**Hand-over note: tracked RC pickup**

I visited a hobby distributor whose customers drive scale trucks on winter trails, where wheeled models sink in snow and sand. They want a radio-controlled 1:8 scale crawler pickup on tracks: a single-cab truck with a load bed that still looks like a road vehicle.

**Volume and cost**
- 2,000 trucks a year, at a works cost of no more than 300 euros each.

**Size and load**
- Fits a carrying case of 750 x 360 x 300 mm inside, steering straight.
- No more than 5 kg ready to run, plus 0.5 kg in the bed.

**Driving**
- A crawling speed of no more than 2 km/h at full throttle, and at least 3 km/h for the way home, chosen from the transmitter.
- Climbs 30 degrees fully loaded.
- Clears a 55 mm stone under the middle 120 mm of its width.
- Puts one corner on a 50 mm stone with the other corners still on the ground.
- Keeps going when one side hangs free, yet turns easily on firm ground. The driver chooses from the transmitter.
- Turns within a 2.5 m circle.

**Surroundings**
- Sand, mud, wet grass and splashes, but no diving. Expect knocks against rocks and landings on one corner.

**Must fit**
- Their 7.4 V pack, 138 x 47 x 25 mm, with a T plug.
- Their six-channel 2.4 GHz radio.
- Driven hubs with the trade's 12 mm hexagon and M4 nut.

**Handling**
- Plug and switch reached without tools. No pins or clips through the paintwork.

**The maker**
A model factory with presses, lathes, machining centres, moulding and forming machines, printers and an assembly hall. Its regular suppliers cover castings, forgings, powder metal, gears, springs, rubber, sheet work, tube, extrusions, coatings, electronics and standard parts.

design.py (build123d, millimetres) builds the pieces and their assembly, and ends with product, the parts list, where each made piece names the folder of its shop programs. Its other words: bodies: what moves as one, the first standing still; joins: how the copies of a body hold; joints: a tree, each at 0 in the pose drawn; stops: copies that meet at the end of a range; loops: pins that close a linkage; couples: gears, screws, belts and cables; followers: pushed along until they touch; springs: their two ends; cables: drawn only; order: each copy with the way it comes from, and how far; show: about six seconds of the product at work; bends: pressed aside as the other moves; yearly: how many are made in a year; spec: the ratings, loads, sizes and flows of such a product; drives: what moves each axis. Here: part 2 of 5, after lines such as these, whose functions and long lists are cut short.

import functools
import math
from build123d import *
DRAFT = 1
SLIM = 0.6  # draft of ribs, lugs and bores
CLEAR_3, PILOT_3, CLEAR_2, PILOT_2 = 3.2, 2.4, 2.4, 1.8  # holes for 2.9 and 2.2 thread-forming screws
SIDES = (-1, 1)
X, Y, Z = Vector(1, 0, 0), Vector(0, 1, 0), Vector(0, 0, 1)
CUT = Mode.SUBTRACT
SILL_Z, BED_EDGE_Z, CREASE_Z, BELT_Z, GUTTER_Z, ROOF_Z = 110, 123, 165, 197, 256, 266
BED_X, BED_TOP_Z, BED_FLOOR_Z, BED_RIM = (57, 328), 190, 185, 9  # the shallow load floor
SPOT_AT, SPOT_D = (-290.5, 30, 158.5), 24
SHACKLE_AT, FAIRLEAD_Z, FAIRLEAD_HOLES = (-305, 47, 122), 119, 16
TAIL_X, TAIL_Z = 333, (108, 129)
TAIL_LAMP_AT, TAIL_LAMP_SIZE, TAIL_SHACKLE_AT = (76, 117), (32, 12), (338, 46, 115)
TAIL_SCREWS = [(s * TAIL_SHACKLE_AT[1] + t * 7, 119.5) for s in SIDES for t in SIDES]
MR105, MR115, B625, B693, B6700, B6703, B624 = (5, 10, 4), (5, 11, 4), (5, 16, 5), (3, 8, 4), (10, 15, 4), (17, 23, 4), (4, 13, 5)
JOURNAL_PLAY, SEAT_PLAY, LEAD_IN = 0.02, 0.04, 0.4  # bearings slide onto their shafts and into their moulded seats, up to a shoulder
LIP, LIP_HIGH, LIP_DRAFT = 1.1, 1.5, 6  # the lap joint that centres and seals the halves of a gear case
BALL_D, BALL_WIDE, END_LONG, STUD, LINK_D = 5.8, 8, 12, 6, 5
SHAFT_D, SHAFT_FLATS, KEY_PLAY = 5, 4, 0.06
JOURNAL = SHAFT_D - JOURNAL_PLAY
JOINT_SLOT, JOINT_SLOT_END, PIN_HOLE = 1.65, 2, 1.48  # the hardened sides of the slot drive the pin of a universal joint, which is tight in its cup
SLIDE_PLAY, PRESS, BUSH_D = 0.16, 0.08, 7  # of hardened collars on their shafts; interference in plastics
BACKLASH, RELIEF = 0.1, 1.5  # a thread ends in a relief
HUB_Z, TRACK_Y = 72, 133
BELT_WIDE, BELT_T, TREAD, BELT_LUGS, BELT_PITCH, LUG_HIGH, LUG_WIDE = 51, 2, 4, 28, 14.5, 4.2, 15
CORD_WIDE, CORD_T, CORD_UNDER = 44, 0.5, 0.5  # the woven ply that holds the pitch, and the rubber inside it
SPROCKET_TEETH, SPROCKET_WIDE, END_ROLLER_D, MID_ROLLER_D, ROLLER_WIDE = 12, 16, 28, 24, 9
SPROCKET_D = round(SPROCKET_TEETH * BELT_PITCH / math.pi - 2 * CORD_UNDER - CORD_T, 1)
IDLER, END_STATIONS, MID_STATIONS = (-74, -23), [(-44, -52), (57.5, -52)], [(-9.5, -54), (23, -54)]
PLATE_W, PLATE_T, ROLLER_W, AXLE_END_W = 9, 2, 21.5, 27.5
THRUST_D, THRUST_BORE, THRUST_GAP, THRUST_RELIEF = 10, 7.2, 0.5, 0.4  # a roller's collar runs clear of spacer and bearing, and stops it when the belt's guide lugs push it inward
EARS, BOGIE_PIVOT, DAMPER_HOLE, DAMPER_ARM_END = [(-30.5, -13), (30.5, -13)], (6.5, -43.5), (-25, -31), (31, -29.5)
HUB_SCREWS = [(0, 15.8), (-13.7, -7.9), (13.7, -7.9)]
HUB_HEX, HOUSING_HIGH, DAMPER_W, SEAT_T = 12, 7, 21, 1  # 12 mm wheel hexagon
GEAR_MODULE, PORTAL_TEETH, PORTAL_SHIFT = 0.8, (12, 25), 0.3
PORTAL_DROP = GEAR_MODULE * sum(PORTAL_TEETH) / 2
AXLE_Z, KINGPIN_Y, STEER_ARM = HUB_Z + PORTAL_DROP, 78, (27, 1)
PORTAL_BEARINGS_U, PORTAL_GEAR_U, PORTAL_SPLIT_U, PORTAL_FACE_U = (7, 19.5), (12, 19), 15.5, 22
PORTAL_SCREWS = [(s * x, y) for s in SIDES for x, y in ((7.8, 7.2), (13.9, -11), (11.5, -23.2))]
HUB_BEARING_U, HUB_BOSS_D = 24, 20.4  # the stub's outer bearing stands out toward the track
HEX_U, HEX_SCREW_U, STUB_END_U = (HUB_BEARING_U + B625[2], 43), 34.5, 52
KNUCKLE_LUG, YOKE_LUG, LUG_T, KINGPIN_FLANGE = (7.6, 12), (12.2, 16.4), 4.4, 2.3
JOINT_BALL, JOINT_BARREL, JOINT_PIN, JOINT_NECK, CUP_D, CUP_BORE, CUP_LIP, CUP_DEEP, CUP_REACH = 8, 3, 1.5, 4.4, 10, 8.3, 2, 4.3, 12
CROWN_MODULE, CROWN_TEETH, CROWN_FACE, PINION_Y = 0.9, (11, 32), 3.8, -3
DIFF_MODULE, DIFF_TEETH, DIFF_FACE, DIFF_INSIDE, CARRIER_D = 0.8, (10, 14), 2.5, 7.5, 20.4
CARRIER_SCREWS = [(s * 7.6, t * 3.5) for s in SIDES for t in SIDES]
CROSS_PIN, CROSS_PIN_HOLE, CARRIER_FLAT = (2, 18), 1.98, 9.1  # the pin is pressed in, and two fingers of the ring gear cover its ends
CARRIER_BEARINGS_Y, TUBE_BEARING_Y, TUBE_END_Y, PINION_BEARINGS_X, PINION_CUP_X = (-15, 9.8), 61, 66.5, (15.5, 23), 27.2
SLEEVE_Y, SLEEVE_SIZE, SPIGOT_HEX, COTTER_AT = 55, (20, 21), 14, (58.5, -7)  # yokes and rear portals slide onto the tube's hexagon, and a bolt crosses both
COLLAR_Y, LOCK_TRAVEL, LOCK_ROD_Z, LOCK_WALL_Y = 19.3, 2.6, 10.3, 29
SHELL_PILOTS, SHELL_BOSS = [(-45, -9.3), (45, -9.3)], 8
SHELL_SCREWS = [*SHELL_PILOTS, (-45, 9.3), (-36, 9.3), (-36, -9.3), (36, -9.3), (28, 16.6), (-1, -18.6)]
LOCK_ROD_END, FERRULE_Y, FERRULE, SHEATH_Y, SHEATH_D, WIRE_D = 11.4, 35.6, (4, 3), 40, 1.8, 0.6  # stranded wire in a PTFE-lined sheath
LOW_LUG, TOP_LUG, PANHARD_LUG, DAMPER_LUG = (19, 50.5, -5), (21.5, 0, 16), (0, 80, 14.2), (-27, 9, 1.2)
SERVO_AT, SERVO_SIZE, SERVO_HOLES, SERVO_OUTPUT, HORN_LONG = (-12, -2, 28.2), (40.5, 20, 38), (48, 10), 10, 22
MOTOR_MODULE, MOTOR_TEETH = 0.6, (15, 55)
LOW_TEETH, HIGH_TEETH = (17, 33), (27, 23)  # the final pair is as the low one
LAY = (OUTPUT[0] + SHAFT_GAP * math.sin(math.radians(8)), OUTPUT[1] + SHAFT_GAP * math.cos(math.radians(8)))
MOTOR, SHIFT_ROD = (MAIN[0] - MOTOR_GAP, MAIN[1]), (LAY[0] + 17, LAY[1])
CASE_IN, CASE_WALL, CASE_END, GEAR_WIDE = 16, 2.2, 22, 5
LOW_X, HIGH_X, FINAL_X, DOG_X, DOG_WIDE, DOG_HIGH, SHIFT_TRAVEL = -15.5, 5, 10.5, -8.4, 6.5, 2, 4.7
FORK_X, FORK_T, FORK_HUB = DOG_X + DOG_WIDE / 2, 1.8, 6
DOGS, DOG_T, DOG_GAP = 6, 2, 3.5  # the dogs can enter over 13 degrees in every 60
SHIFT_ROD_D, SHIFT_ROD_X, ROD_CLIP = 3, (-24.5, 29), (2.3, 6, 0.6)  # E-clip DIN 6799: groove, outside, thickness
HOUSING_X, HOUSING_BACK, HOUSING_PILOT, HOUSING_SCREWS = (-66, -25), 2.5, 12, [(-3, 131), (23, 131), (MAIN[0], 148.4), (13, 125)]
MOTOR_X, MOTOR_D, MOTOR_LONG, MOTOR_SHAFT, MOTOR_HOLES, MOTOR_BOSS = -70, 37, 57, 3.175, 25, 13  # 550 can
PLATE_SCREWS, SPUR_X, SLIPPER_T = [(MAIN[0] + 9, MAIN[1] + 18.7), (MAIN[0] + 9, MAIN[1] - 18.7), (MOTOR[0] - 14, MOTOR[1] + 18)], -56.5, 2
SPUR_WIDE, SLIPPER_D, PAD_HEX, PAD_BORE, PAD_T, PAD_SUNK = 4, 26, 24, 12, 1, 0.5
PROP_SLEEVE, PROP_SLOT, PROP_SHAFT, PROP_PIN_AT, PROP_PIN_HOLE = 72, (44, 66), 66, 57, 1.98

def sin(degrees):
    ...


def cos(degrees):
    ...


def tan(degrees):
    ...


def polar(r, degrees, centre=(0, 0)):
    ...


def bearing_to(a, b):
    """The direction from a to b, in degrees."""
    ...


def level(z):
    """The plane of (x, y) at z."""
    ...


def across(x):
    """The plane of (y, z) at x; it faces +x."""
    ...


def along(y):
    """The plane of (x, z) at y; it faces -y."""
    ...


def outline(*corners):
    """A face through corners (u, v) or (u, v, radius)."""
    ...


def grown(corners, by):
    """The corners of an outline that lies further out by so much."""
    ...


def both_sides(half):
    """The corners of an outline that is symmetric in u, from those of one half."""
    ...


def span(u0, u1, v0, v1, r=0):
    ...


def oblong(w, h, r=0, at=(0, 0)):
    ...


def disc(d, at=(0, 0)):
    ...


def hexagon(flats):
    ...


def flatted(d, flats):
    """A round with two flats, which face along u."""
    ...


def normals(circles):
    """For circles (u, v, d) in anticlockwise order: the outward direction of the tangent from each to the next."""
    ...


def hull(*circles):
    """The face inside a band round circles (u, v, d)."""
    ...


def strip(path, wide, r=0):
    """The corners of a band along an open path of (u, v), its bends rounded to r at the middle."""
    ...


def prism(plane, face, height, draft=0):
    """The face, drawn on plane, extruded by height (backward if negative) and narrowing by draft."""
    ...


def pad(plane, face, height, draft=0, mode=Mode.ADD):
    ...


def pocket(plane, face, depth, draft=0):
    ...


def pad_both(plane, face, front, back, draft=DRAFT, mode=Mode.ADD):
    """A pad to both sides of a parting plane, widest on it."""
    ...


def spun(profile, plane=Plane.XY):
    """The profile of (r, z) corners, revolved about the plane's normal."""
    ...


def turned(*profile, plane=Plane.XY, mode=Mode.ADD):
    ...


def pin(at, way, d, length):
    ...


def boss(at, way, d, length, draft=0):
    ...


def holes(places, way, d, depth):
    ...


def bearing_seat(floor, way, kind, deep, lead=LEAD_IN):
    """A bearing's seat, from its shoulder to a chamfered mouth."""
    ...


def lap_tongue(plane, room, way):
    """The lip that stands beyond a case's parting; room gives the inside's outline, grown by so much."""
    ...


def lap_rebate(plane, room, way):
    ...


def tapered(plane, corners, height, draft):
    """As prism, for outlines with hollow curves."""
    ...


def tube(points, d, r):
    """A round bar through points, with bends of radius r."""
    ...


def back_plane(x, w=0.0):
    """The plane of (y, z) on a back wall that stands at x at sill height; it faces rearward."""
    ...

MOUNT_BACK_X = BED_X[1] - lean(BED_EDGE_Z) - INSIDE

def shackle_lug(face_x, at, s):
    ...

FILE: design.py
def make_lamp_cage():
    r = SPOT_D / 2
    with BuildPart() as cage:
        turned((r - 2.2, 0), (r, 0), (r - 0.5, 2.2), (r - 2, 2.2))
        bars = [prism(Plane.XY, oblong(*size, 0, at), 4.2, 3) for k in (-5, 0, 5) for size, at in (((1.5, SPOT_D), (k, 0)), ((SPOT_D, 1.5), (0, k)))]
        add(bars[0].fuse(*bars[1:]) & spun([(0, 0), (r - 1, 0), (r - 1.2, 2), (r - 6, 3.6), (0, 4)]))
    return cage.part


def make_fairlead():
    with BuildPart() as plate:
        pad(Plane.XY, outline(*both_sides([(21, -7, 6), (21, 7, 6), (11, 7), (7, 13, 1.5)])), 3, 8)
        pocket(level(3), oblong(21, 6, 2.5), -3.1, 10)
        holes([(s * FAIRLEAD_HOLES, 0, 0) for s in SIDES], Z, CLEAR_2, 3)
    return plate.part


def make_shackle():
    """A bow in the plane z = 0, with its pin along x."""
    bow = [(-4, 0, 0), (-3.8, 6, 0), (-7, 11, 0), (-3.6, 17.5, 0), (3.6, 17.5, 0), (7, 11, 0), (3.8, 6, 0), (4, 0, 0)]
    with BuildPart() as shackle:
        add(tube(bow, 2.6, 4))
        for s in SIDES:
            turned((0, 2.1), (3, 2.1), (2.9, 6.5), (0, 6.5), plane=Plane((0, 0, 0), z_dir=X * s))
        holes([(0, 0, 0)], X, CLEAR_2, 7)
        holes([(0, 0, 0)], -X, PILOT_2, 7)
    return shackle.part


def make_rear_bumper():
    """A shell that is open toward the front; it is screwed to the tail mount, and its top lip lies on the tailgate."""
    low, high = TAIL_Z
    rim = outline(*both_sides([(101, low - 1, 2), (113, low + 8, 2), (116, BED_EDGE_Z - 0.2, 0.6)]))
    face_x, back_x = TAIL_X, TAIL_X - 19
    with BuildPart() as bumper:
        pad(across(back_x), rim, 19, 2)
        pocket(across(back_x), outline(*both_sides([(100.4, low + 1, 1.5), (111.2, low + 9, 1.5), (114.1, BED_EDGE_Z + 1)])), 16.6, 2)
        lip = prism(across(face_x - 8), span(-110, 110, BED_EDGE_Z - 3, high, 1), 8, 2) & prism(along(120), outline((back_x, BED_EDGE_Z - 0.9), (face_x, BED_EDGE_Z - 1.5), (face_x, 140), (back_x, 140)), 240)
        add(lip.cut(prism(back_plane(BED_X[1]), span(-130, 130, 100, 140), -10)))
        pocket(across(face_x), outline((-28, low + 6, 1), (28, low + 6, 1), (37, high + 1), (-37, high + 1)), -0.9, 30)
        for s in SIDES:
            pocket(across(face_x), oblong(TAIL_LAMP_SIZE[0] + 0.6, TAIL_LAMP_SIZE[1] + 0.6, 1, (s * TAIL_LAMP_AT[0], TAIL_LAMP_AT[1] - 1.5)), -0.6, 5)
            shackle_lug(face_x, TAIL_SHACKLE_AT, s)
        for at in TAIL_SCREWS:
            boss((face_x - 2, *at), -X, 5.4, face_x - 2 - MOUNT_BACK_X, DRAFT)
            pocket(across(face_x), disc(CLEAR_2 + 0.1, at), -8, SLIM)
    return bumper.part


def make_tail_lamp():
    w, h = TAIL_LAMP_SIZE
    with BuildPart() as lens:
        pad(Plane.XY, oblong(w, h, 1), 1.6, 5)
        for s in SIDES:
            pocket(level(1.6), oblong(0.8, h + 1, 0, (s * w / 6, 0)), -0.4, 20)
    return lens.part


# ================================================================ Gear teeth
def flank_points(module, count, shift, backlash=BACKLASH):
    """(radius, half the tooth's angle) at the root, at the start, middle and tip of an involute flank."""
    pitch = module * count / 2
    base, root, tip = pitch * cos(20), pitch - (1.25 - shift) * module, pitch + (1 + shift) * module
    involute = lambda r: math.sqrt(max(r * r / base ** 2 - 1, 0)) - math.acos(min(base / r, 1))
    half = (module * (math.pi / 2 + 2 * shift * tan(20)) - backlash / 2) / (2 * pitch) + involute(pitch)
    start = max(base, root + 0.05)
    return [(r, math.degrees(half - involute(r))) for r in (root, start, (start + tip) / 2, tip)]


def teeth(module, count, shift=0, first=0):
    """A spur gear's outline, with a tooth at the angle first."""
    (root, low), *flank = flank_points(module, count, shift)
    edges, step = [], 360 / count
    for k in range(count):
        a = first + k * step
        up, down = ([polar(r, a + s * half) for r, half in flank] for s in SIDES)
        edges += [Edge.make_line(polar(root, a - low), up[0]), Edge.make_three_point_arc(*up), Edge.make_line(up[2], down[2]),
                  Edge.make_three_point_arc(*down[::-1]), Edge.make_line(down[0], polar(root, a + low)), Edge.make_line(polar(root, a + low), polar(root, a + step - low))]
    return Face(Wire(edges))


def bevel_back(module, count, mate):
    """How far behind the apex a bevel gear's roots end."""
    return module * mate / 2 + 1.25 * module * count / math.hypot(count, mate)


def bevel(module, count, mate, face, shift=0, first=0):
    """Straight bevel teeth on their root cone, with the apex at the origin and a flat back toward +z."""
    cone, reach = math.degrees(math.atan2(count, mate)), module * math.hypot(count, mate) / 2
    pitch = module * count / cos(cone) / 2
    (root, _), *flank = flank_points(module, count / cos(cone), shift, 2 * BACKLASH)
    out, way = Vector(cos(cone), 0, -sin(cone)), Vector(sin(cone), 0, cos(cone))
    on_back = lambda u, v: way * reach + out * (u - pitch) + Y * v
    side = [polar(r, half) for r, half in flank]
    side.insert(0, (root - 0.3, side[0][1] + 0.04))
    section = [on_back(u, v) for u, v in side] + [on_back(u, -v) for u, v in side[::-1]]
    small, foot, tip = 1 - face / reach, on_back(root, 0), on_back(flank[-1][0], 0)
    tooth = Solid.make_loft([Wire.make_polygon([p * f for p in section]) for f in (small * 0.8, 1.3)], True)
    back = bevel_back(module, count, mate)
    blank = spun([(0, foot.Z * small), (foot.X * small, foot.Z * small), (foot.X * back / foot.Z, back), (0, back)])
    inner = [(0, foot.Z * small), (foot.X * small, foot.Z * small), (tip.X * small + 0.2, tip.Z * small - 0.3)]
    envelope = spun([*inner, (tip.X - 0.1, tip.Z * small - 0.3), (tip.X, back), (0, back)])
    return blank.fuse(*(tooth.rotate(Axis.Z, first + 360 * k / count) for k in range(count))) & envelope


def keyed(d=SHAFT_D, flats=SHAFT_FLATS, play=KEY_PLAY):
    """The hole for a shaft with two flats."""
    return flatted(d + play, flats + play)


def shaft(*steps, chamfer=0.3):
    """Turns (diameter, from z, to z) steps in a row, with both ends chamfered."""
    corners = [(d / 2, z) for d, *ends in steps for z in ends]
    (r0, z0), (r1, z1) = corners[0], corners[-1]
    turned((0, z0), (r0 - chamfer, z0), (r0, z0 + chamfer), *corners[1:-1], (r1, z1 - chamfer), (r1 - chamfer, z1), (0, z1))


def mill_flats(z0, z1, flats=SHAFT_FLATS):
    for s in SIDES:
        pocket(level(z0), span(*sorted((s * flats / 2, s * 12)), -12, 12), z1 - z0)


def spur_gear(module, count, wide, hub, hole, shift=0, first=0):
    """Teeth from z = 0 to wide; hub: (diameter, height behind, height in front)."""
    with BuildPart() as gear:
        pad(Plane.XY, teeth(module, count, shift, first), wide)
        pad(level(-hub[1]), disc(hub[0]), hub[1] + wide + hub[2])
        pocket(level(-hub[1]), hole, hub[1] + wide + hub[2])
    return gear.part


# ================================================================ Track unit
BELT_WHEELS = [(0, 0, SPROCKET_D), (*IDLER, END_ROLLER_D), *((*at, END_ROLLER_D) for at in END_STATIONS)]


def belt_stations():
    """The belt's inner length, and a function for the plane on its inside at a distance from the sprocket's top: x along it, z outward."""
    out, runs = normals(BELT_WHEELS), []
    for k, wheel in enumerate(BELT_WHEELS):
        following, wrap = BELT_WHEELS[(k + 1) % 4], (out[k] - out[k - 1]) % 360
        runs.append((math.radians(wrap) * wheel[2] / 2, wheel, out[k] - wrap, True))
        runs.append((math.dist(polar(wheel[2] / 2, out[k], wheel), polar(following[2] / 2, out[k], following)), wheel, out[k], False))
    length, top = sum(run[0] for run in runs), math.radians((90 - runs[0][2]) % 360) * SPROCKET_D / 2

    def plane(s):
        s = (s + top) % length
        for run, wheel, angle, curved in runs:
            if s <= run:
                break
            s -= run
        angle += math.degrees(2 * s / wheel[2]) * curved
        way = Vector(polar(1, angle + 90))
        return Plane(Vector(polar(wheel[2] / 2, angle, wheel)) + way * (s * (not curved)), way, Vector(polar(1, angle)))

    return length, plane


def make_belt_cord():
    band = lambda out: hull(*((x, z, d + 2 * out) for x, z, d in BELT_WHEELS))
    with BuildPart() as cord:
        pad(level(-CORD_WIDE / 2), band(CORD_UNDER + CORD_T), CORD_WIDE)
        pocket(level(-CORD_WIDE / 2), band(CORD_UNDER), CORD_WIDE)
    return cord.part


def make_belt():
    """Chevron rows of hollow blocks outside; drive lugs and two rows of guide lugs inside."""
    length, plane = belt_stations()
    pitch, half, sweep = length / BELT_LUGS, BELT_WIDE / 2, 0.28
    sunk = BELT_T - 0.6
    block = prism(level(sunk), oblong(5.6, 5), TREAD + 0.6, 8).cut(prism(level(BELT_T + TREAD), oblong(2.4, 1.8), -1.8))
    edge_block = prism(level(sunk), oblong(5.6, 5.6), TREAD + 0.6, 8)
    lug = lambda wide: prism(along(wide / 2), outline((-3.2, 0.8), (3.2, 0.8), (1.9, -LUG_HIGH), (-1.9, -LUG_HIGH)), wide)
    drive_lug, guide_lug, features = lug(LUG_WIDE), lug(3), []
    nose = prism(level(-1), oblong(1, BELT_WIDE + 1), 1.05 + CORD_UNDER)  # left by the ribs of the core that carry the cord
    for k in range(BELT_LUGS):
        s = k * pitch
        features.append(plane(s) * drive_lug)
        for n in range(-3, 4):
            features.append(plane(s + sweep * 7.5 * (3 - abs(n))) * Pos(0, 7.5 * n) * (edge_block if abs(n) == 3 else block))
        for side in SIDES:
            features.append(plane(s) * Pos(0, side * (half - 1.5)) * guide_lug)
            rib = outline(*strip([(sweep * 11, side * 0.6), (-sweep * 11, side * (half - 2.9))], 2.6))
            features.append(prism(plane(s + pitch / 2 + sweep * 11).offset(0.7), rib, BELT_T + 0.6))
    with BuildPart() as belt:
        pad(level(-half), hull(*((x, z, d + 2 * BELT_T) for x, z, d in BELT_WHEELS)), BELT_WIDE)
        pocket(level(-half), hull(*BELT_WHEELS), BELT_WIDE)
        add(features)
        add([make_belt_cord(), *(plane((k + 0.5) * pitch) * nose for k in range(BELT_LUGS))], mode=CUT)
    return belt.part


def sprocket_rim(inset=0.0):
    r, step = SPROCKET_D / 2 - 0.05, 360 / SPROCKET_TEETH
    return [polar(radius - inset, 90 + k * step + a) for k in range(SPROCKET_TEETH) for radius, a in ((r, -8.4), (r - 4.6, -6.2), (r - 4.6, 6.2), (r, 8.4), (r, step / 2))]


def make_sprocket():
    """+z is outward; the wheel hexagon enters from -z."""
    seat, floor = PLATE_W + PLATE_T, HEX_U[1] + KINGPIN_Y - TRACK_Y
    half, r = SPROCKET_WIDE / 2, (B6703[0] - SEAT_PLAY) / 2
    with BuildPart() as sprocket:
        add([tapered(Plane.XY, sprocket_rim(), half * s, SLIM) for s in SIDES])
        for s in SIDES:
            pocket(level(half * s), disc(SPROCKET_D - 14), (1.3 - half) * s, DRAFT)
            for k in range(SPROCKET_TEETH):
                pocket(level(half * s), disc(4, polar(SPROCKET_D / 2 - 4, 90 + 360 * (k + 0.5) / SPROCKET_TEETH)), (1.3 - half) * s, DRAFT)
        turned((0, -18), (8.1, -18), (8.4, -17.6), (r, -seat - B6703[2]), (r, -seat), (9.4, -seat), (9.6, 0), (9.4, seat), (r, seat), (r, seat + B6703[2]), (8.36, 20.6), (8.1, 21), (0, 21))
        pocket(level(floor), hexagon(HUB_HEX + 0.15).rotate(Axis.Z, 30), -7)
        turned((0, floor + 3), (5.6, floor + 3), (6.1, 21), (0, 21), mode=CUT)
        holes([(0, 0, floor)], Z, SHAFT_D + 0.2, 3)
    return sprocket.part


def make_hub_cap():
    with BuildPart() as cap:
        turned((8.37, 0), (15, 0), (14.7, 4.4), (5.2, 4.4), (5.4, 2.6), (8.32, 2.6))
        for k in range(8):
            pocket(level(4.4).rotated((0, 0, 45 * k + 22.5)), span(9.6, 17, -1.3, 1.3), -1.6, 8)
    return cap.part


def make_hub_housing():
    """It holds a hub bearing against the track plate, which lies on z = 0."""
    with BuildPart() as housing:
        turned((10, 0), (19, 0), (18.9, 3), (14.6, 3), (14.4, HOUSING_HIGH), (9.7, HOUSING_HIGH), (9.9, B6703[2]))
        bearing_seat((0, 0, B6703[2]), -Z, B6703, B6703[2])
        for at in HUB_SCREWS:
            pocket(level(HOUSING_HIGH), disc(4.5, at), 3 - HOUSING_HIGH, 2)
        holes([(*at, 0) for at in HUB_SCREWS], Z, 2.2, 3)
    return housing.part


PLATE_EDGE = [(-8.6, 20.6, 20), (-20.6, 8.6, 20), (-20.6, -4, 6), (-25, -9, 3), (-32, -6.5, 4.5), (-38, -13, 5), (-34, -20, 4), (-52.5, -53, 5.5), (-42, -60, 5.5), (-34, -46, 6),
              (-23, -41, 12), (-10, -36, 16), (0, -43, 4), (6.5, -51, 5), (13, -43, 4), (24, -36, 16), (38, -44, 10), (56, -61, 5.5), (66, -52, 5.5), (36.5, -18, 4), (37, -10, 4.5),
              (31, -6.5, 4), (25, -9, 3), (20.6, -4, 6), (20.6, 8.6, 20), (8.6, 20.6, 20)]
PLATE_WINDOWS = [[(-19.5, -14.5, 1), (-10, -22, 14), (1.5, -23.5, 1.5), (3, -34, 1), (-10, -31, 14), (-18, -34, 1.5), (-24.5, -24, 1.5)],
                 [(8, -23, 1.5), (19.5, -14.5, 1), (24.5, -21, 1.5), (17, -32.5, 1.5), (9.5, -34, 1)],
                 [(29.5, -24, 1), (45, -42.5, 1), (29, -35, 1.5)],
                 [(-31, -35, 1), (-28, -38.5, 1), (-39, -45.5, 1)]]
PLATE_HOLES = [((0, 0), 21), *((at, 3.2) for at in (*EARS, BOGIE_PIVOT)), *((at, 4.1) for at in END_STATIONS), ((24, -31), 2.5)]
PLATE_SLOT = [(-33.5, -30), (-30, -26.5)]


def make_track_plate():
    with BuildPart() as plate:
        pad(Plane.XY, outline(*PLATE_EDGE), PLATE_T)
        for window in PLATE_WINDOWS:
            pocket(Plane.XY, outline(*window), PLATE_T)
        pocket(Plane.XY, hull(*((*at, 2.2) for at in PLATE_SLOT)), PLATE_T)
        for at, d in [*PLATE_HOLES, *((at, 2) for at in HUB_SCREWS), (DAMPER_HOLE, CLEAR_3)]:
            holes([(*at, 0)], Z, d, PLATE_T)
    return plate.part


def roller(d, spokes, web, sunk=0):
    """The bearing enters at z = 0, the outer face; sunk: how far a closed web lies behind the spokes' faces."""
    r, seat, tip = d / 2, (B624[1] - PRESS) / 2, ROLLER_W - PLATE_W - PLATE_T - THRUST_GAP
    with BuildPart() as wheel:
        turned((r - 2, 0), (r, 0), (r - 0.1, ROLLER_WIDE), (r - 1.8, ROLLER_WIDE), *[(r - 2.05, sunk)] * bool(sunk))
        turned((seat, 0), (seat + 1.8, 0), *[(seat + 1.85, sunk)] * bool(sunk), (seat + 1.7, B624[2] + 1.5), (seat - 1, B624[2] + 1.5),
               (THRUST_D / 2, tip), (THRUST_BORE / 2 + 0.1, tip), (THRUST_BORE / 2, B624[2] + THRUST_RELIEF), (seat - 1, B624[2]), (seat, B624[2]))
        for k in range(spokes):
            pad(level(sunk).rotated((0, 0, 360 * k / spokes)), span(seat + 0.8, r - 1, -0.9, 0.9), -sunk or web, DRAFT)
        if sunk:
            turned((seat + 1, sunk), (r - 1, sunk), (r - 1, sunk + web), (seat + 1, sunk + web))
    return wheel.part


def make_end_roller():
    return roller(END_ROLLER_D, 6, 6)


def make_middle_roller():
    return roller(MID_ROLLER_D, 12, 1.6, 1.2)


def make_roller_axle():
    with BuildPart() as axle:
        shaft((4, -AXLE_END_W, -PLATE_W), (6, -PLATE_W, PLATE_W), (4, PLATE_W, AXLE_END_W), chamfer=0.45)
    return axle.part


def make_plain_axle():
    """For the idler arm and the bogie, which the roller spacers clamp between them."""
    with BuildPart() as axle:
        shaft((4, -AXLE_END_W, AXLE_END_W), chamfer=0.45)
    return axle.part


def sleeve(outside, bore, long):
    with BuildPart() as part:
        shaft((outside, 0, long), chamfer=0.1)
        holes([(0, 0, 0)], Z, bore, long)
    return part.part


def make_roller_spacer():
    return sleeve(6.5, 4.1, ROLLER_W - B624[2] - PLATE_W - PLATE_T)


STANDOFF = DAMPER_W - BALL_WIDE / 2 - PLATE_W - PLATE_T


def tapped_rod(d, long, deep):
    with BuildPart() as rod:
        shaft((d, 0, long))
        for z, way in ((0, Z), (long, -Z)):
            holes([(0, 0, z)], way, 3, deep)
    return rod.part


def make_plate_spacer():
    return tapped_rod(6, 2 * PLATE_W, 2 * PLATE_W)


def eye_boss(at, half, d=10):
    turned((0, -half), (d / 2 - 0.2, -half), (d / 2, 0), (d / 2 - 0.2, half), (0, half), plane=Plane((*at, 0)))


TENSION_WAY = bearing_to(IDLER, EARS[0])


def axle_bores(places, d=6):
    """Bores for axles and spacers of that diameter: straight in the middle, drafted toward the ends."""
    middle, end = d / 2 + 0.05, d / 2 + 0.15
    for at in places:
        turned((0, -12), (end, -12), (middle, -2.5), (middle, 2.5), (end, 12), (0, 12), plane=Plane((*at, 0)), mode=CUT)


def make_idler_arm():
    """The idler's axle is at the origin, and +x points at the tension screw."""
    pivot = polar(math.dist(IDLER, END_STATIONS[0]), bearing_to(IDLER, END_STATIONS[0]) - TENSION_WAY)
    with BuildPart() as arm:
        pad_both(Plane.XY, hull((0, 0, 9), (*pivot, 9)), 2, 2, 2)
        eye_boss((0, 0), PLATE_W + PLATE_T)
        eye_boss(pivot, PLATE_W - 0.1)
        boss((3, 0, 0), X, 6.6, 12)
        axle_bores([(0, 0)], 4)
        axle_bores([pivot])
        holes([(9, 0, 0)], X, 3.1, 6)
    return arm.part


def make_tension_eye():
    with BuildPart() as eye:
        eye_boss((0, 0), PLATE_W - 0.1)
        boss((3, 0, 0), X, 6.6, 14)
        axle_bores([(0, 0)])
        holes([(7, 0, 0)], X, 3, 10)
    return eye.part


def make_tension_screw():
    """Its plain tip, at z = 0, pushes the idler arm."""
    with BuildPart() as screw:
        shaft((3, 0, 26))
        pad(level(11), hexagon(5), 3)
    return screw.part


def make_bogie():
    """It carries the two middle stations, and is screwed between the plates."""
    with BuildPart() as bogie:
        pad_both(Plane.XY, hull((*BOGIE_PIVOT, 6.4), *((*at, 8) for at in MID_STATIONS)), 1.6, 1.6, 2)
        eye_boss(BOGIE_PIVOT, PLATE_W, 7.4)
        for at in MID_STATIONS:
            eye_boss(at, PLATE_W + PLATE_T)
        axle_bores(MID_STATIONS, 4)
        for s in SIDES:
            pocket(level(s * PLATE_W), disc(PILOT_3 + 0.1, BOGIE_PIVOT), -s * PLATE_W, SLIM)
    return bogie.part


DAMPER_ARM_HOLES = [(x, y + PORTAL_DROP) for x, y in PORTAL_SCREWS]
DAMPER_ARM_EDGE = [(11.5, 26.4, 4), (-11.5, 26.4, 4), (-19.2, 4, 10), (-15, -14, 5), (3, -15, 10), (30, -37.5, 4), (38.5, -30, 4), (20, -6, 12), (19.2, 4, 10)]


def make_damper_arm():
    """Its window fits the portal cover's boss, which takes the track's torque."""
    with BuildPart() as arm:
        pad(Plane.XY, outline(*DAMPER_ARM_EDGE), PLATE_T)
        pocket(Plane((0, PORTAL_DROP, 0)), cover_boss(0.05), PLATE_T)
        holes([(*at, 0) for at in DAMPER_ARM_HOLES], Z, CLEAR_2, PLATE_T)
        holes([(*DAMPER_ARM_END, 0)], Z, CLEAR_3, PLATE_T)
    return arm.part


# ================================================================ Portal; z is u, y is up
STUB = (0, -PORTAL_DROP)


def portal_outline(wall=0.0):
    return hull((0, 0, 20 - 2 * wall), (*STUB, 27 - 2 * wall))


def portal_room(by):
    return portal_outline(2.2 - by)


def cover_boss(by=0.0):
    return hull((0, 0, 13.6 + 2 * by), (*STUB, HUB_BOSS_D + 2 * by))


def lug(plane, shape, thick, root, way):
    """A lug of that thickness about plane, which thins by its draft from root along way."""
    frame = Plane(root, plane.z_dir, way)
    return prism(plane.offset(-thick), shape, 2 * thick) & prism(frame, oblong(thick, 200), 60, SLIM)


def ball_seat(at, way, thick, hole=CLEAR_3, d=6.4):
    """Square faces on a lug for the balls that are bolted to it."""
    boss(Vector(at) - way * (thick / 2), way, d, thick)
    holes([Vector(at) - way * thick], way, hole, 2 * thick)


PORTAL_FLOOR_U, PORTAL_BOSS = PORTAL_GEAR_U[0] - 0.5, 8.4


def portal_case():
    """The outside of the inner case, which knuckles and rear portals share."""
    floor, inner = PORTAL_FLOOR_U, PORTAL_BEARINGS_U[0]
    pad(level(PORTAL_SPLIT_U), portal_outline(), floor - 2.2 - PORTAL_SPLIT_U, DRAFT)
    boss((0, 0, floor), -Z, 19, floor - inner + 1.2, DRAFT)
    boss((*STUB, floor), -Z, 15, floor - inner + 1.9, DRAFT)
    for at in PORTAL_SCREWS:
        boss((*at, PORTAL_SPLIT_U), -Z, 4.8, PORTAL_BOSS, DRAFT)


def hollow_portal():
    floor, inner = PORTAL_FLOOR_U, PORTAL_BEARINGS_U[0]
    pocket(level(PORTAL_SPLIT_U), portal_room(0), floor - PORTAL_SPLIT_U, DRAFT)
    lap_rebate(level(PORTAL_SPLIT_U), portal_room, -1)
    bearing_seat((0, 0, inner), Z, B6700, floor - inner, 0.2)
    holes([(0, 0, inner - 0.3)], Z, 13.4, 1)
    bearing_seat((*STUB, inner), Z, MR115, floor - inner)
    holes([(*STUB, inner - 0.4)], Z, 9.4, 1)
    for at in PORTAL_SCREWS:
        pocket(level(PORTAL_SPLIT_U), disc(PILOT_2 + 0.1, at), -PORTAL_BOSS, SLIM)


def flat_at(y):
    """The plane of (x, u) at the height y."""
    return Plane((0, y, 0), X, -Y)

def make_knuckle(side):
    inner = PORTAL_BEARINGS_U[0]
    reach, out = side * STEER_ARM[0], STEER_ARM[1]
    with BuildPart() as knuckle:
        portal_case()
        for s in SIDES:
            y = s * sum(KNUCKLE_LUG) / 2
            add(lug(flat_at(y), hull((0, 0, 7.6), (0, 20, 9.4)), LUG_T + 0.2, (0, y, PORTAL_SPLIT_U), -Z))
            boss((0, s * (CUP_D / 2 + 0.6), 0), Y * s, 6.4, KNUCKLE_LUG[1] - CUP_D / 2 - 0.6)
            pad(level(inner - 0.3), span(-3.26, 3.26, *sorted((s * (CUP_D / 2 + 0.56), s * 9))), 0.3 - inner, 0.5)
        add(lug(flat_at(0), outline((side * 8, 5), (reach - side * 3, out - 4, 3.5), (reach + side * 5.5, out - 2, 3.5), (reach + side * 2, out + 5, 3.5), (side * 8, PORTAL_SPLIT_U)), 4.2, (0, 0, PORTAL_SPLIT_U), -Z))
        ball_seat((reach, 0, out), Y, 4)
        hollow_portal()
        pocket(level(4), disc(13.4) & oblong(20, CUP_D + 1.1), 4)
        for s in SIDES:
            holes([(0, s * 5, 0)], Y * s, PILOT_3, 8)
    return knuckle.part


SLEEVE_U, SOCKET_U, COTTER_U = (y - KINGPIN_Y for y in (SLEEVE_Y, TUBE_END_Y, COTTER_AT[0]))
YOKE_FACE_U, SLEEVE_CORES = SOCKET_U + 3.8, [(s * 7.1, -7.8) for s in SIDES]


def spigot(by=0.0):
    """The hexagon of the axle tube's end, with its corners in the parting."""
    return hexagon(SPIGOT_HEX + 2 * by).rotate(Axis.Z, 30)


def axle_sleeve(root):
    """A sleeve from u = root inward, round on top and square below, with the seats of its bolt."""
    half, high = SLEEVE_SIZE[0] / 2, SLEEVE_SIZE[1] / 2
    corners = grown(both_sides([(half, -high, 1.2), (half, high, half - 1)]), (root - COTTER_U) * tan(SLIM) - 0.05)
    pad(level(root), outline(*corners), SLEEVE_U - root, SLIM)
    boss((-half, COTTER_AT[1], COTTER_U), X, 6, 2 * half)


def axle_socket():
    pocket(level(SLEEVE_U), spigot(SEAT_PLAY / 2), SOCKET_U - SLEEVE_U, SLIM)
    pocket(level(SLEEVE_U), spigot(0.6), 0.8, 45)
    holes([(-SLEEVE_SIZE[0], COTTER_AT[1], COTTER_U)], X, CLEAR_3, 2 * SLEEVE_SIZE[0])


def make_steering_yoke():
    """Its sleeve closes round both halves of the axle; its jaws hold the kingpins."""
    jaw, top = sum(YOKE_LUG) / 2, YOKE_LUG[1]
    with BuildPart() as yoke:
        axle_sleeve(YOKE_FACE_U)
        pad(level(YOKE_FACE_U), outline(*both_sides([(6.6, -top, 1), (9.5, -9), (9.5, 3), (6.6, top, 1)])), SOCKET_U - YOKE_FACE_U, DRAFT)
        for s in SIDES:
            add(lug(flat_at(s * jaw), hull((0, 0, 8.4), (0, -12, 14)), YOKE_LUG[1] - YOKE_LUG[0], (0, s * jaw, YOKE_FACE_U), Z))
            add(lug(across(0), outline((s * 9, SLEEVE_U + 1), (s * (top - 0.4), SOCKET_U), (s * (top - 0.4), SOCKET_U + 1), (s * 9, SOCKET_U + 1)), 2.6, (0, 0, SOCKET_U + 1), -Z))
            holes([(0, s * 11, 0)], Y * s, 4.5, 7)
        axle_socket()
        pocket(level(SOCKET_U), disc(8), 4, DRAFT)
    return yoke.part


def make_rear_portal():
    """The rigid rear case, with a fin on its sleeve for the Panhard rod. It takes the front's jointed half shaft"""
    _, y, high = PANHARD_LUG
    with BuildPart() as case:
        portal_case()
        axle_sleeve(PORTAL_SPLIT_U)
        fin = outline((8, SLEEVE_U + 1), (12.5, SLEEVE_U + 2, 1), (13, -8, 4), (high + 3.6, -2, 3), (high + 3.8, PORTAL_SPLIT_U), (8, PORTAL_SPLIT_U))
        add(lug(across(0), fin, 4.2, (0, 0, PORTAL_SPLIT_U), -Z))
        ball_seat((0, high, y - KINGPIN_Y), X, 4)
        hollow_portal()
        pocket(level(PORTAL_BEARINGS_U[0] - 0.3), disc(13.4), SOCKET_U - PORTAL_BEARINGS_U[0] + 0.3, DRAFT)
        for at in SLEEVE_CORES:
            pocket(level(PORTAL_FLOOR_U), disc(3.2, at), SOCKET_U - PORTAL_FLOOR_U, DRAFT)
        axle_socket()
    return case.part


def make_portal_cover():
    outer, hub_end, r = PORTAL_BEARINGS_U[1], HUB_BEARING_U + B625[2], (B625[1] + SEAT_PLAY) / 2
    with BuildPart() as cover:
        pad(level(PORTAL_SPLIT_U), portal_outline(), PORTAL_FACE_U - PORTAL_SPLIT_U, DRAFT)
        pad(level(PORTAL_FACE_U), cover_boss(), 3.4, DRAFT)
        boss((*STUB, PORTAL_FACE_U + 3), Z, HUB_BOSS_D - 0.4, hub_end + 1.6 - PORTAL_FACE_U - 3, DRAFT)
        for at in PORTAL_SCREWS:
            boss((*at, PORTAL_SPLIT_U), Z, 4.8, PORTAL_FACE_U - PORTAL_SPLIT_U, DRAFT)
        pocket(level(PORTAL_SPLIT_U), portal_room(0), outer - PORTAL_SPLIT_U, DRAFT)
        lap_tongue(level(PORTAL_SPLIT_U), portal_room, -1)
        bearing_seat((0, 0, outer + MR105[2]), -Z, MR105, MR105[2])
        holes([(0, 0, outer)], Z, 8, MR105[2] + 0.4)
        turned((0, outer), (r + 0.3, outer), (r, HUB_BEARING_U), (r, hub_end), (6.5, hub_end), (6.4, hub_end + 2), (0, hub_end + 2), plane=Plane((*STUB, 0)), mode=CUT)
        holes([(*at, PORTAL_SPLIT_U) for at in PORTAL_SCREWS], Z, CLEAR_2, 8)
    return cover.part


def joint_cup():
    """The bore and pin holes of a universal joint whose centre is the origin; its mouth is toward -z and its pin lies along y."""
    holes([(0, 0, -CUP_LIP)], Z, CUP_BORE, CUP_LIP + CUP_DEEP)
    holes([(0, -CUP_D, 0)], Y, PIN_HOLE, 2 * CUP_D)


def make_portal_shaft():
    flange, end = PORTAL_BEARINGS_U[0] + B6700[2], PORTAL_BEARINGS_U[1] + MR105[2]
    with BuildPart() as part:
        shaft((CUP_D - JOURNAL_PLAY, -CUP_LIP, flange), (11.5, flange, PORTAL_GEAR_U[0]), (JOURNAL, PORTAL_GEAR_U[0], end))
        mill_flats(PORTAL_GEAR_U[0] + 0.1, end)
        joint_cup()
    return part.part


def make_portal_pinion():
    return spur_gear(GEAR_MODULE, PORTAL_TEETH[0], PORTAL_GEAR_U[1] - PORTAL_GEAR_U[0] + 0.2, (6.6, 0, 0), keyed(), PORTAL_SHIFT)


def make_portal_gear():
    return spur_gear(GEAR_MODULE, PORTAL_TEETH[1], PORTAL_GEAR_U[1] - PORTAL_GEAR_U[0] - 0.2, (9.4, 0.5, HUB_BEARING_U - PORTAL_GEAR_U[1]), keyed(6, 5), -PORTAL_SHIFT, 270)


def make_stub_axle():
    seat = (PORTAL_BEARINGS_U[0] + MR115[2], HUB_BEARING_U)
    with BuildPart() as stub:
        shaft((JOURNAL, PORTAL_BEARINGS_U[0], seat[0]), (6, *seat), (JOURNAL, seat[1], HEX_U[1] + 1), (4, HEX_U[1] + 1, STUB_END_U), chamfer=0.45)
        mill_flats(*seat, 5)
        mill_flats(HEX_U[0] - 0.1, HEX_U[1] + 1)
    return stub.part


def make_hex_hub():
    """The stub's flats drive it; its set screw only keeps it on while the track unit is off."""
    with BuildPart() as hub:
        pad(level(HEX_U[0] + 3), hexagon(HUB_HEX).rotate(Axis.Z, 30), HEX_U[1] - HEX_U[0] - 3)
        pad(level(HEX_U[0]), disc(6.6), 3)
        pocket(level(HEX_U[0]), keyed(), 30)
        holes([(0, 0, HEX_SCREW_U)], X, 3, 8)
    return hub.part


def make_kingpin_bush():
    high = YOKE_LUG[1] - KNUCKLE_LUG[1] + 0.15
    with BuildPart() as bush:
        shaft((4.4, 0, high), (7, high, high + KINGPIN_FLANGE), chamfer=0.1)
        holes([(0, 0, 0)], Z, 3, 7)
    return bush.part


def joint_ball(*steps):
    """A slotted ball at the origin, with its neck toward +z; its barrel lies along x."""
    r, neck = JOINT_BALL / 2, JOINT_NECK / 2
    with BuildSketch(Plane.XZ) as section:
        with BuildLine():
            shoulder = (neck, math.sqrt(r * r - neck * neck))
            ThreePointArc((shoulder[0], -shoulder[1]), (r, 0), shoulder)
            Polyline(shoulder, (neck, 7), *steps, (0, steps[-1][1]), (0, -shoulder[1]), (neck, -shoulder[1]))
        make_face()
    revolve(section.sketch, Axis.Z)
    pocket(along(r + 1), hull((0, -r - 1, JOINT_SLOT), (0, JOINT_SLOT_END, JOINT_SLOT)), 2 * r + 2)
    holes([(-r, 0, 0)], X, JOINT_BARREL + 0.15, 2 * r)


def make_joint_barrel():
    with BuildPart() as barrel:
        shaft((JOINT_BARREL, 0.5 - JOINT_BALL / 2, JOINT_BALL / 2 - 0.5), chamfer=0.1)
        holes([(0, -2, 0)], Y, JOINT_PIN + 0.05, 4)
    return barrel.part


def half_shaft_steps(locking):
    """Where the thin end starts, and where it ends, from the joint's centre."""
    return KINGPIN_Y - (COLLAR_Y + 9 if locking else 18), KINGPIN_Y - 2.6


def make_half_shaft():
    step, end = half_shaft_steps(True)
    with BuildPart() as part:
        joint_ball((JOURNAL / 2, 9), (JOURNAL / 2, step - 0.5), (2, step), (2, end - 0.3), (1.7, end))
        mill_flats(step + 0.5, end, 3)
    return part.part


def make_drive_cup():
    with BuildPart() as cup:
        shaft((CUP_D, -CUP_LIP, CUP_REACH))
        joint_cup()
        holes([(0, 0, 0)], Z, SHAFT_D + 0.05, CUP_REACH)
        holes([(0, 0, CUP_REACH - 3.5)], X, 3, CUP_D)
    return cup.part


def make_propeller_sleeve():
    with BuildPart() as part:
        joint_ball((4, 11), (4, PROP_SLEEVE - 0.3), (3.7, PROP_SLEEVE))
        holes([(0, 0, PROP_SLEEVE)], -Z, SHAFT_D + 0.1, PROP_SLEEVE - 32)
        pocket(along(5), hull(*((0, z, 2.1) for z in PROP_SLOT)), 10)
    return part.part


def make_propeller_shaft():
    with BuildPart() as part:
        joint_ball((SHAFT_D / 2, 9), (SHAFT_D / 2, PROP_SHAFT - 0.3), (SHAFT_D / 2 - 0.3, PROP_SHAFT))
        holes([(0, -3, PROP_PIN_AT)], Y, PROP_PIN_HOLE, 6)
    return part.part


# ================================================================ Axle
AXLE_LINE = Plane((0, 0, 0), X, Y)
AXLE_OUTSIDE = [(6.9, -SLEEVE_Y), (7.1, -27), (9.8, -21), (10, -16.5), (17.4, -12.6, 2), (17.4, -4), (14.6, 2), (14.6, 12), (15, 14), (15, LOCK_WALL_Y + 1.5, 2), (7.1, LOCK_WALL_Y + 5), (6.9, SLEEVE_Y)]


def axle_inside():
    left, right = CARRIER_BEARINGS_Y
    seat, tube_seat = (B6700[1] + SEAT_PLAY) / 2, (MR105[1] + SEAT_PLAY) / 2
    tube_end = lambda s: [(4.2, s * (TUBE_BEARING_Y - 0.05)), (tube_seat, s * TUBE_BEARING_Y), (tube_seat, s * (TUBE_BEARING_Y + MR105[2])), (3.9, s * (TUBE_BEARING_Y + MR105[2] + 0.05)), (3.9, s * 72), (0, s * 72)]
    return [*tube_end(-1)[::-1], (4.2, -23), (6.6, left - 3), (6.6, left - 0.05), (seat, left), (seat, left + B6700[2] - 0.3), (12, left + B6700[2] - 0.2), (15.4, left + B6700[2] + 0.1), (15.4, -4.5), (12.4, 1.5), (12.4, right + 0.3),
            (seat, right + 0.4), (seat, right + B6700[2]), (6.6, right + B6700[2] + 0.05), (6.6, right + 4.7), (13, right + 4.6 + 0.25), (13, LOCK_WALL_Y - 0.05), (8, LOCK_WALL_Y + 0.05), (4.2, LOCK_WALL_Y + 2), *tube_end(1)]


def axle_shell(sense):
    """The half of the axle's tube and bowl on that side of x = 0, with its screw bosses."""
    ends = [prism(along(s * SLEEVE_Y), spigot(), s * (SLEEVE_Y - TUBE_END_Y), SLIM) for s in SIDES]
    add(spun([(0, -SLEEVE_Y), *AXLE_OUTSIDE, (0, SLEEVE_Y)], AXLE_LINE).fuse(*ends) & prism(across(0), oblong(200, 60), 30 * sense))
    for at in SHELL_SCREWS:
        boss((0, *at), X * sense, 7.6 if at in SHELL_PILOTS else 6.4, SHELL_BOSS, DRAFT)
    pad(across(0), span(LOCK_WALL_Y + 1, SHEATH_Y, 5.5, LOCK_ROD_Z + 3.6, 0.6), 3.6 * sense, DRAFT)


def lock_bores():
    """In the parting of the two halves: for the fork's rod, for its pull wire, and the pocket that traps the ferrule of the wire's sheath."""
    steps = (11, 2.6, FERRULE_Y - 12), (FERRULE_Y - 1.5, 1.2, 2), (FERRULE_Y - 0.05, FERRULE[0] + 0.1, FERRULE[1] + 0.1), (FERRULE_Y + 1, SHEATH_D + 0.1, SHEATH_Y - FERRULE_Y)
    return [pin((0, y, LOCK_ROD_Z), Y, d, long) for y, d, long in steps]


def hollow_axle(sense, hole):
    """sense: 1 for the housing, which has the counterbores of the cover's two hollow dowels."""
    add(spun(axle_inside(), AXLE_LINE), mode=CUT)
    guide = prism(across(0), span(14, COLLAR_Y + 3.5 - LOCK_TRAVEL - 1.4, LOCK_ROD_Z - 2.6, 14), 12 * sense, SLIM)
    add(guide & spun([(0, 13), (14, 13), (14, 20), (0, 20)], AXLE_LINE))
    add(lock_bores(), mode=CUT)
    for at in SHELL_PILOTS:
        if sense > 0:
            pocket(across(0), disc(5.4 + SEAT_PLAY, at), LIP_HIGH + 0.2, LIP_DRAFT)
        else:
            boss((0, *at), X, 5.4, LIP_HIGH, LIP_DRAFT)
    holes([(-2 * sense, y, z) for y, z in SHELL_SCREWS], X * sense, hole, SHELL_BOSS + 3)
    holes([(0, s * COTTER_AT[0], COTTER_AT[1]) for s in SIDES], X * sense, CLEAR_3, SPIGOT_HEX)


TOP_RIB = [(TOP_LUG[0] - 3, TOP_LUG[2] + 3.8), (15.3, 17.9), (0, 16.8)]  # it passes under the steering servo


def make_axle_housing():
    """The half toward the gearbox, with the pinion's bearings and the link lugs."""
    inner, outer = PINION_BEARINGS_X
    with BuildPart() as housing:
        axle_shell(1)
        boss((10, PINION_Y, 0), X, 15.8, outer + MR115[2] - 10, DRAFT)
        add(lug(along(0), outline((0, 3), (24.6, 3), (TOP_LUG[0] + 4.5, TOP_LUG[2] + 3.5, 3.5), *TOP_RIB), LUG_T + 0.2, (0, 0, 0), X))
        ball_seat(TOP_LUG, Y, LUG_T)
        for s in SIDES:
            x, y, z = LOW_LUG
            add(lug(along(s * y), outline((0, 6.4), (0, z - 4.6), (x + 4.5, z - 4, 4), (x + 4.5, z + 3, 4)), LUG_T + 0.2, (0, s * y, 0), X))
            ball_seat((x, s * y, z), Y, LUG_T)
        hollow_axle(1, PILOT_3)
        holes([(8, PINION_Y, 0)], X, 12.6, inner - 8.3)
        bearing_seat((inner + MR115[2], PINION_Y, 0), -X, MR115, MR115[2] + 0.3)
        bearing_seat((outer, PINION_Y, 0), X, MR115, MR115[2])
        holes([(8, PINION_Y, 0)], X, 9.4, 20)
    return housing.part


def shelf(at, root):
    """A level lug on an axle cover."""
    x, y, z = at
    add(lug(level(z), outline((root, y - 6.5), (root, y + 6.5), (x - 4, y + 3.5, 3), (x - 4, y - 3.5, 3)), 4, (root, y, z), -X))


def make_front_axle_cover():
    x, y, z = SERVO_AT
    with BuildPart() as cover:
        axle_shell(-1)
        for s in SIDES:
            post = y + s * SERVO_HOLES[0] / 2
            pad(across(0), span(post - 1.8, post + 1.8, 5, z + SERVO_HOLES[1] / 2), x + 1, SLIM)
            for t in SIDES:
                boss((0, post, z + t * SERVO_HOLES[1] / 2), -X, 6.6, -x, DRAFT)
                pocket(across(x), disc(PILOT_3 + 0.1, (post, z + t * SERVO_HOLES[1] / 2)), -x, SLIM)
        shelf(DAMPER_LUG, -12)
        ball_seat(DAMPER_LUG, Z, 4)
        hollow_axle(-1, CLEAR_3)
    return cover.part


def make_rear_axle_cover():
    with BuildPart() as cover:
        axle_shell(-1)
        hollow_axle(-1, CLEAR_3)
    return cover.part


def make_drive_pinion():
    back = bevel_back(CROWN_MODULE, *CROWN_TEETH)
    end = PINION_CUP_X + 6.8
    with BuildPart() as pinion:
        add(bevel(CROWN_MODULE, *CROWN_TEETH, CROWN_FACE, 0.3, 90))
        turned((0, back), (3.3, back), (3.3, PINION_BEARINGS_X[0]), (JOURNAL / 2, PINION_BEARINGS_X[0]), (JOURNAL / 2, end - 0.3), (JOURNAL / 2 - 0.3, end), (0, end))
        mill_flats(PINION_CUP_X + 0.5, end)
    return pinion.part


def make_ring_gear():
    """The bevel's apex is at the origin; its hub closes the carrier."""
    back, lid, seat = bevel_back(CROWN_MODULE, *CROWN_TEETH[::-1]), DIFF_INSIDE + PINION_Y, PINION_Y - CARRIER_BEARINGS_Y[0] - B6700[2]
    r = (B6700[0] - JOURNAL_PLAY) / 2
    with BuildPart() as ring:
        add(bevel(CROWN_MODULE, *CROWN_TEETH[::-1], CROWN_FACE, -0.3, 180 / CROWN_TEETH[1]))
        turned((0, back), (14.6, back), (14.5, seat - 0.6), (5.8, seat - 0.6), (5.8, seat), (r, seat), (r, seat + 3.7), (4.7, seat + 4), (0, seat + 4))
        pad(level(lid), disc(CARRIER_D), 1.5)
        pocket(level(lid), disc(CARRIER_D + 0.2), -3)
        for s in SIDES:
            pad(level(lid), disc(CARRIER_D - 0.1) & span(-2.2, 2.2, *sorted((s * (CARRIER_FLAT + 0.04), s * CARRIER_D))), -DIFF_INSIDE - 1.2, 0.5)
        holes([(0, 0, 0)], Z, 4.1, 14)
        for at in CARRIER_SCREWS:
            turned((0, lid), (1.1, lid), (1.1, seat - 1.8), (2.1, seat - 0.8), (2.1, seat), (0, seat), plane=Plane((*at, 0)), mode=CUT)
    return ring.part


def carrier_casting():
    """+z runs from the ring gear to the lock's slot."""
    bearing, end = CARRIER_BEARINGS_Y[1], COLLAR_Y - 3
    r = (B6700[0] - JOURNAL_PLAY) / 2
    with BuildPart() as casting:
        turned((0, -DIFF_INSIDE), (CARRIER_D / 2, -DIFF_INSIDE), (CARRIER_D / 2 - 0.2, bearing - 0.5), (5.85, bearing - 0.5), (5.8, bearing), (r, bearing), (r, bearing + 2.8), (4.85, end - 0.3), (4.6, end), (0, end))
        for s in SIDES:
            pocket(level(-DIFF_INSIDE), span(-6, 6, *sorted((s * CARRIER_FLAT, s * CARRIER_D))), DIFF_INSIDE + bearing, -SLIM)
        pocket(level(-DIFF_INSIDE), disc(13.4), 2 * DIFF_INSIDE, SLIM)
        pocket(level(-DIFF_INSIDE), outline(*both_sides([(4.9, -7.3), (5.4, -4), (5.4, 4), (4.9, 7.3)])), DIFF_INSIDE + 5.4, SLIM)
        pocket(level(end), oblong(3.4, 12), -2.4, 2)
        pocket(level(DIFF_INSIDE), disc(4.25), end - DIFF_INSIDE, 0.5)
    return casting.part


def make_carrier():
    """The cross pin lies along y."""
    with BuildPart() as carrier:
        add(carrier_casting())
        holes([(0, -11, 0)], Y, CROSS_PIN_HOLE, 22)
        holes([(*at, -DIFF_INSIDE) for at in CARRIER_SCREWS], Z, 2, 7)
    return carrier.part


def make_side_gear():
    back = bevel_back(DIFF_MODULE, *DIFF_TEETH[::-1])
    with BuildPart() as gear:
        add(bevel(DIFF_MODULE, *DIFF_TEETH[::-1], DIFF_FACE, -0.15, 90 + 180 / DIFF_TEETH[1]))
        pad(level(back), disc(8), DIFF_INSIDE - 0.05 - back, DRAFT)
        pocket(Plane.XY, keyed(4, 3), 9)
    return gear.part


def make_planet_gear():
    back = bevel_back(DIFF_MODULE, *DIFF_TEETH)
    with BuildPart() as gear:
        add(bevel(DIFF_MODULE, *DIFF_TEETH, DIFF_FACE, 0.15))
        pad(level(back), disc(5), 7.12 - back)
        holes([(0, 0, 0)], Z, 2.05, 9)
    return gear.part


def dog_collar(d, long, groove_d, groove, dogs, hole):
    """A sliding collar from z = 0 to long, with a fork groove in its middle; dogs: the stock for them behind and in front."""
    a, b = (long - groove) / 2, (long + groove) / 2
    turned((0, -dogs[0]), (d / 2, -dogs[0]), (d / 2, a), (groove_d / 2, a), (groove_d / 2, b), (d / 2, b), (d / 2, long + dogs[1]), (0, long + dogs[1]))
    pocket(level(-dogs[0]), hole, long + sum(dogs))


def make_lock_collar():
    with BuildPart() as collar:
        dog_collar(10, 7, 7, 2, (2.4, 0), keyed(4, 3, SLIDE_PLAY))
        mill_flats(-2.4, 0, 2.8)
    return collar.part


def fork(groove_d, reach, head):
    """The blade of a fork round the origin; its head, so wide, stands reach away on +y."""
    r, h = groove_d / 2 + 0.05, head / 2
    pad_both(Plane.XY, outline((-r - 2, -2.5, 0.8), (r + 2, -2.5, 0.8), (r + 2, r, 3), (h, reach + h, h - 0.2), (-h, reach + h, h - 0.2), (-r - 2, r, 3)), FORK_T / 2, FORK_T / 2, 2)
    pocket(level(-1), hull((0, 0, 2 * r), (0, -6, 2 * r + 0.2)), 2)


def make_lock_fork():
    """The pull wire is swaged into the end of its rod."""
    with BuildPart() as part:
        fork(7, LOCK_ROD_Z, 4.4)
        boss((0, LOCK_ROD_Z, -9), Z, 2.5, 9 + LOCK_ROD_END)
        holes([(0, LOCK_ROD_Z, LOCK_ROD_END)], -Z, 1, 4)
    return part.part


# ================================================================ Gearbox; z of gears and shafts runs along x
def make_low_pinion():
    return spur_gear(GEAR_MODULE, LOW_TEETH[0], GEAR_WIDE, (8.2, 0, 0.4), keyed())


def make_high_pinion():
    return spur_gear(GEAR_MODULE, HIGH_TEETH[0], GEAR_WIDE, (8.2, 0, CASE_IN - HIGH_X - GEAR_WIDE - 0.1), keyed())


def make_final_gear():
    return spur_gear(GEAR_MODULE, LOW_TEETH[1], GEAR_WIDE, (8.2, 0, 0.4), keyed())


def dog_gear(count, bore=BUSH_D):
    """A gear that runs free on the lay shaft until its dogs enter the slots of the dog ring."""
    with BuildPart() as gear:
        add(spur_gear(GEAR_MODULE, count, GEAR_WIDE, (13.4, 0.4, 0), disc(bore)))
        for k in range(DOGS):
            pad(level(GEAR_WIDE).rotated((0, 0, 360 * k / DOGS)), span(4.2, 7, -DOG_T / 2, DOG_T / 2, 0.4), DOG_HIGH)
    return gear.part


def make_gear_bush():
    return sleeve(BUSH_D + 0.04, SHAFT_D + 0.05, GEAR_WIDE + 0.4)


def make_low_gear():
    return dog_gear(LOW_TEETH[1])


def make_high_gear():
    return dog_gear(HIGH_TEETH[1])


def make_dog_ring():
    with BuildPart() as ring:
        dog_collar(13.6, DOG_WIDE, 10.4, 2, (DOG_HIGH, DOG_HIGH), keyed(7, 5.5, SLIDE_PLAY))
        for z in (-DOG_HIGH, DOG_WIDE):
            for k in range(DOGS // 2):
                pocket(level(z).rotated((0, 0, 360 * k / DOGS)), oblong(16, DOG_GAP), DOG_HIGH)
    return ring.part


def make_shift_fork():
    """It slides on the shift rod, where the saver spring holds it against the clip."""
    reach = math.dist(LAY, SHIFT_ROD)
    with BuildPart() as part:
        fork(10.4, reach, 5.8)
        boss((0, reach, 0), Z, 5.4, FORK_HUB, DRAFT)
        holes([(0, reach, -1)], Z, SHIFT_ROD_D + 0.05, FORK_HUB + 1)
    return part.part


ROD_COLLAR_X, CLIP_X = (-CASE_IN - 0.2, 0.8 - CASE_IN), FORK_X + FORK_HUB


def make_shift_rod():
    """In high gear 3.5 mm of it are still in the front case. The pull wire is swaged into its rear end."""
    (front, back), d, groove = SHIFT_ROD_X, SHIFT_ROD_D, CLIP_X + ROD_CLIP[2] + 0.1
    with BuildPart() as rod:
        shaft((d, front, ROD_COLLAR_X[0]), (5, *ROD_COLLAR_X), (d, ROD_COLLAR_X[1], CLIP_X), (ROD_CLIP[0], CLIP_X, groove), (d, groove, back), chamfer=0.5)
        holes([(0, 0, back)], -Z, 1, 4)
    return rod.part


def make_output_shaft():
    end = CASE_END + 7
    with BuildPart() as part:
        shaft((JOURNAL, -end, -CASE_IN), (6.5, -CASE_IN, FINAL_X), (JOURNAL, FINAL_X, end))
        mill_flats(FINAL_X + 0.05, end)
        mill_flats(-end, -CASE_END - 0.5)
    return part.part


def make_lay_shaft():
    end, a, b = CASE_IN + MR105[2], LOW_X + GEAR_WIDE + DOG_HIGH + 0.05, HIGH_X - DOG_HIGH - 0.05
    with BuildPart() as part:
        shaft((JOURNAL, -end, a - DOG_HIGH), (5.7, a - DOG_HIGH, a), (7, a, b), (5.7, b, b + DOG_HIGH), (JOURNAL, b + DOG_HIGH, end))
        mill_flats(a - DOG_HIGH, b + DOG_HIGH, 5.5)
        mill_flats(FINAL_X, end)
    return part.part


SLIPPER_X = (SPUR_X - PAD_T + PAD_SUNK, SPUR_X + SPUR_WIDE + PAD_T - PAD_SUNK)  # the faces that slip
SLIPPER_SHOULDER = SLIPPER_X[0] - SLIPPER_T + 0.9  # it lies inside the outer plate, so that the washer bears on the plate
NOSE_JOURNAL_X = (MOTOR_X + 0.4, HOUSING_X[0] + 0.6)  # its bearing stands in the motor plate, which so sets the mesh of pinion and spur


def make_main_shaft():
    end, middle, thread = CASE_IN + MR105[2], (LOW_X + GEAR_WIDE, HIGH_X), SLIPPER_SHOULDER
    with BuildPart() as part:
        shaft((B693[0] + 0.006, *NOSE_JOURNAL_X), (4, NOSE_JOURNAL_X[1], thread - RELIEF), (3.1, thread - RELIEF, thread), (JOURNAL, thread, middle[0]), (6.5, *middle), (JOURNAL, middle[1], end), chamfer=0.45)
        mill_flats(thread, middle[0] - 0.05)
        mill_flats(middle[1] + 0.05, end)
    return part.part


def make_spur_gear():
    """It turns on its bush, and carries a friction pad in each face."""
    with BuildPart() as gear:
        pad(Plane.XY, teeth(MOTOR_MODULE, MOTOR_TEETH[1]), SPUR_WIDE)
        for z, way in ((0, 1), (SPUR_WIDE, -1)):
            pocket(level(z), hexagon(PAD_HEX + 0.1), way * PAD_SUNK)
        holes([(0, 0, 0)], Z, BUSH_D + 0.08, SPUR_WIDE)
    return gear.part


def make_spur_bush():
    with BuildPart() as bush:
        shaft((BUSH_D, 0, SLIPPER_X[1] - SLIPPER_X[0] - 0.6), chamfer=0.2)
        pocket(Plane.XY, keyed(), 6)
    return bush.part


def make_slipper_pad():
    with BuildPart() as lining:
        pad(Plane.XY, outline(*((*polar(PAD_HEX / 2 / cos(30), 60 * k), 2) for k in range(6))), PAD_T)
        holes([(0, 0, 0)], Z, PAD_BORE, PAD_T)
    return lining.part


def make_slipper_plate():
    with BuildPart() as plate:
        pad(Plane.XY, disc(SLIPPER_D), SLIPPER_T)
        pocket(Plane.XY, keyed(), SLIPPER_T)
    return plate.part


SLIPPER_SPRING = (SLIPPER_X[1] + SLIPPER_T, SLIPPER_X[1] + SLIPPER_T + 12)


def make_slipper_sleeve():
    with BuildPart() as part:
        shaft((10, SLIPPER_SPRING[1], SLIPPER_SPRING[1] + 2), (6.6, SLIPPER_SPRING[1] + 2, -CASE_IN - MR105[2]), chamfer=0.1)
        holes([(0, 0, -60)], Z, SHAFT_D + 0.1, 60)
    return part.part


def make_motor_pinion():
    with BuildPart() as pinion:
        pad(Plane.XY, teeth(MOTOR_MODULE, MOTOR_TEETH[0]), 6)
        pad(level(6), disc(8.6), 5)
        holes([(0, 0, 0)], Z, 3.2, 11)
        holes([(0, 0, 8.5)], X, 3, 5)
    return pinion.part
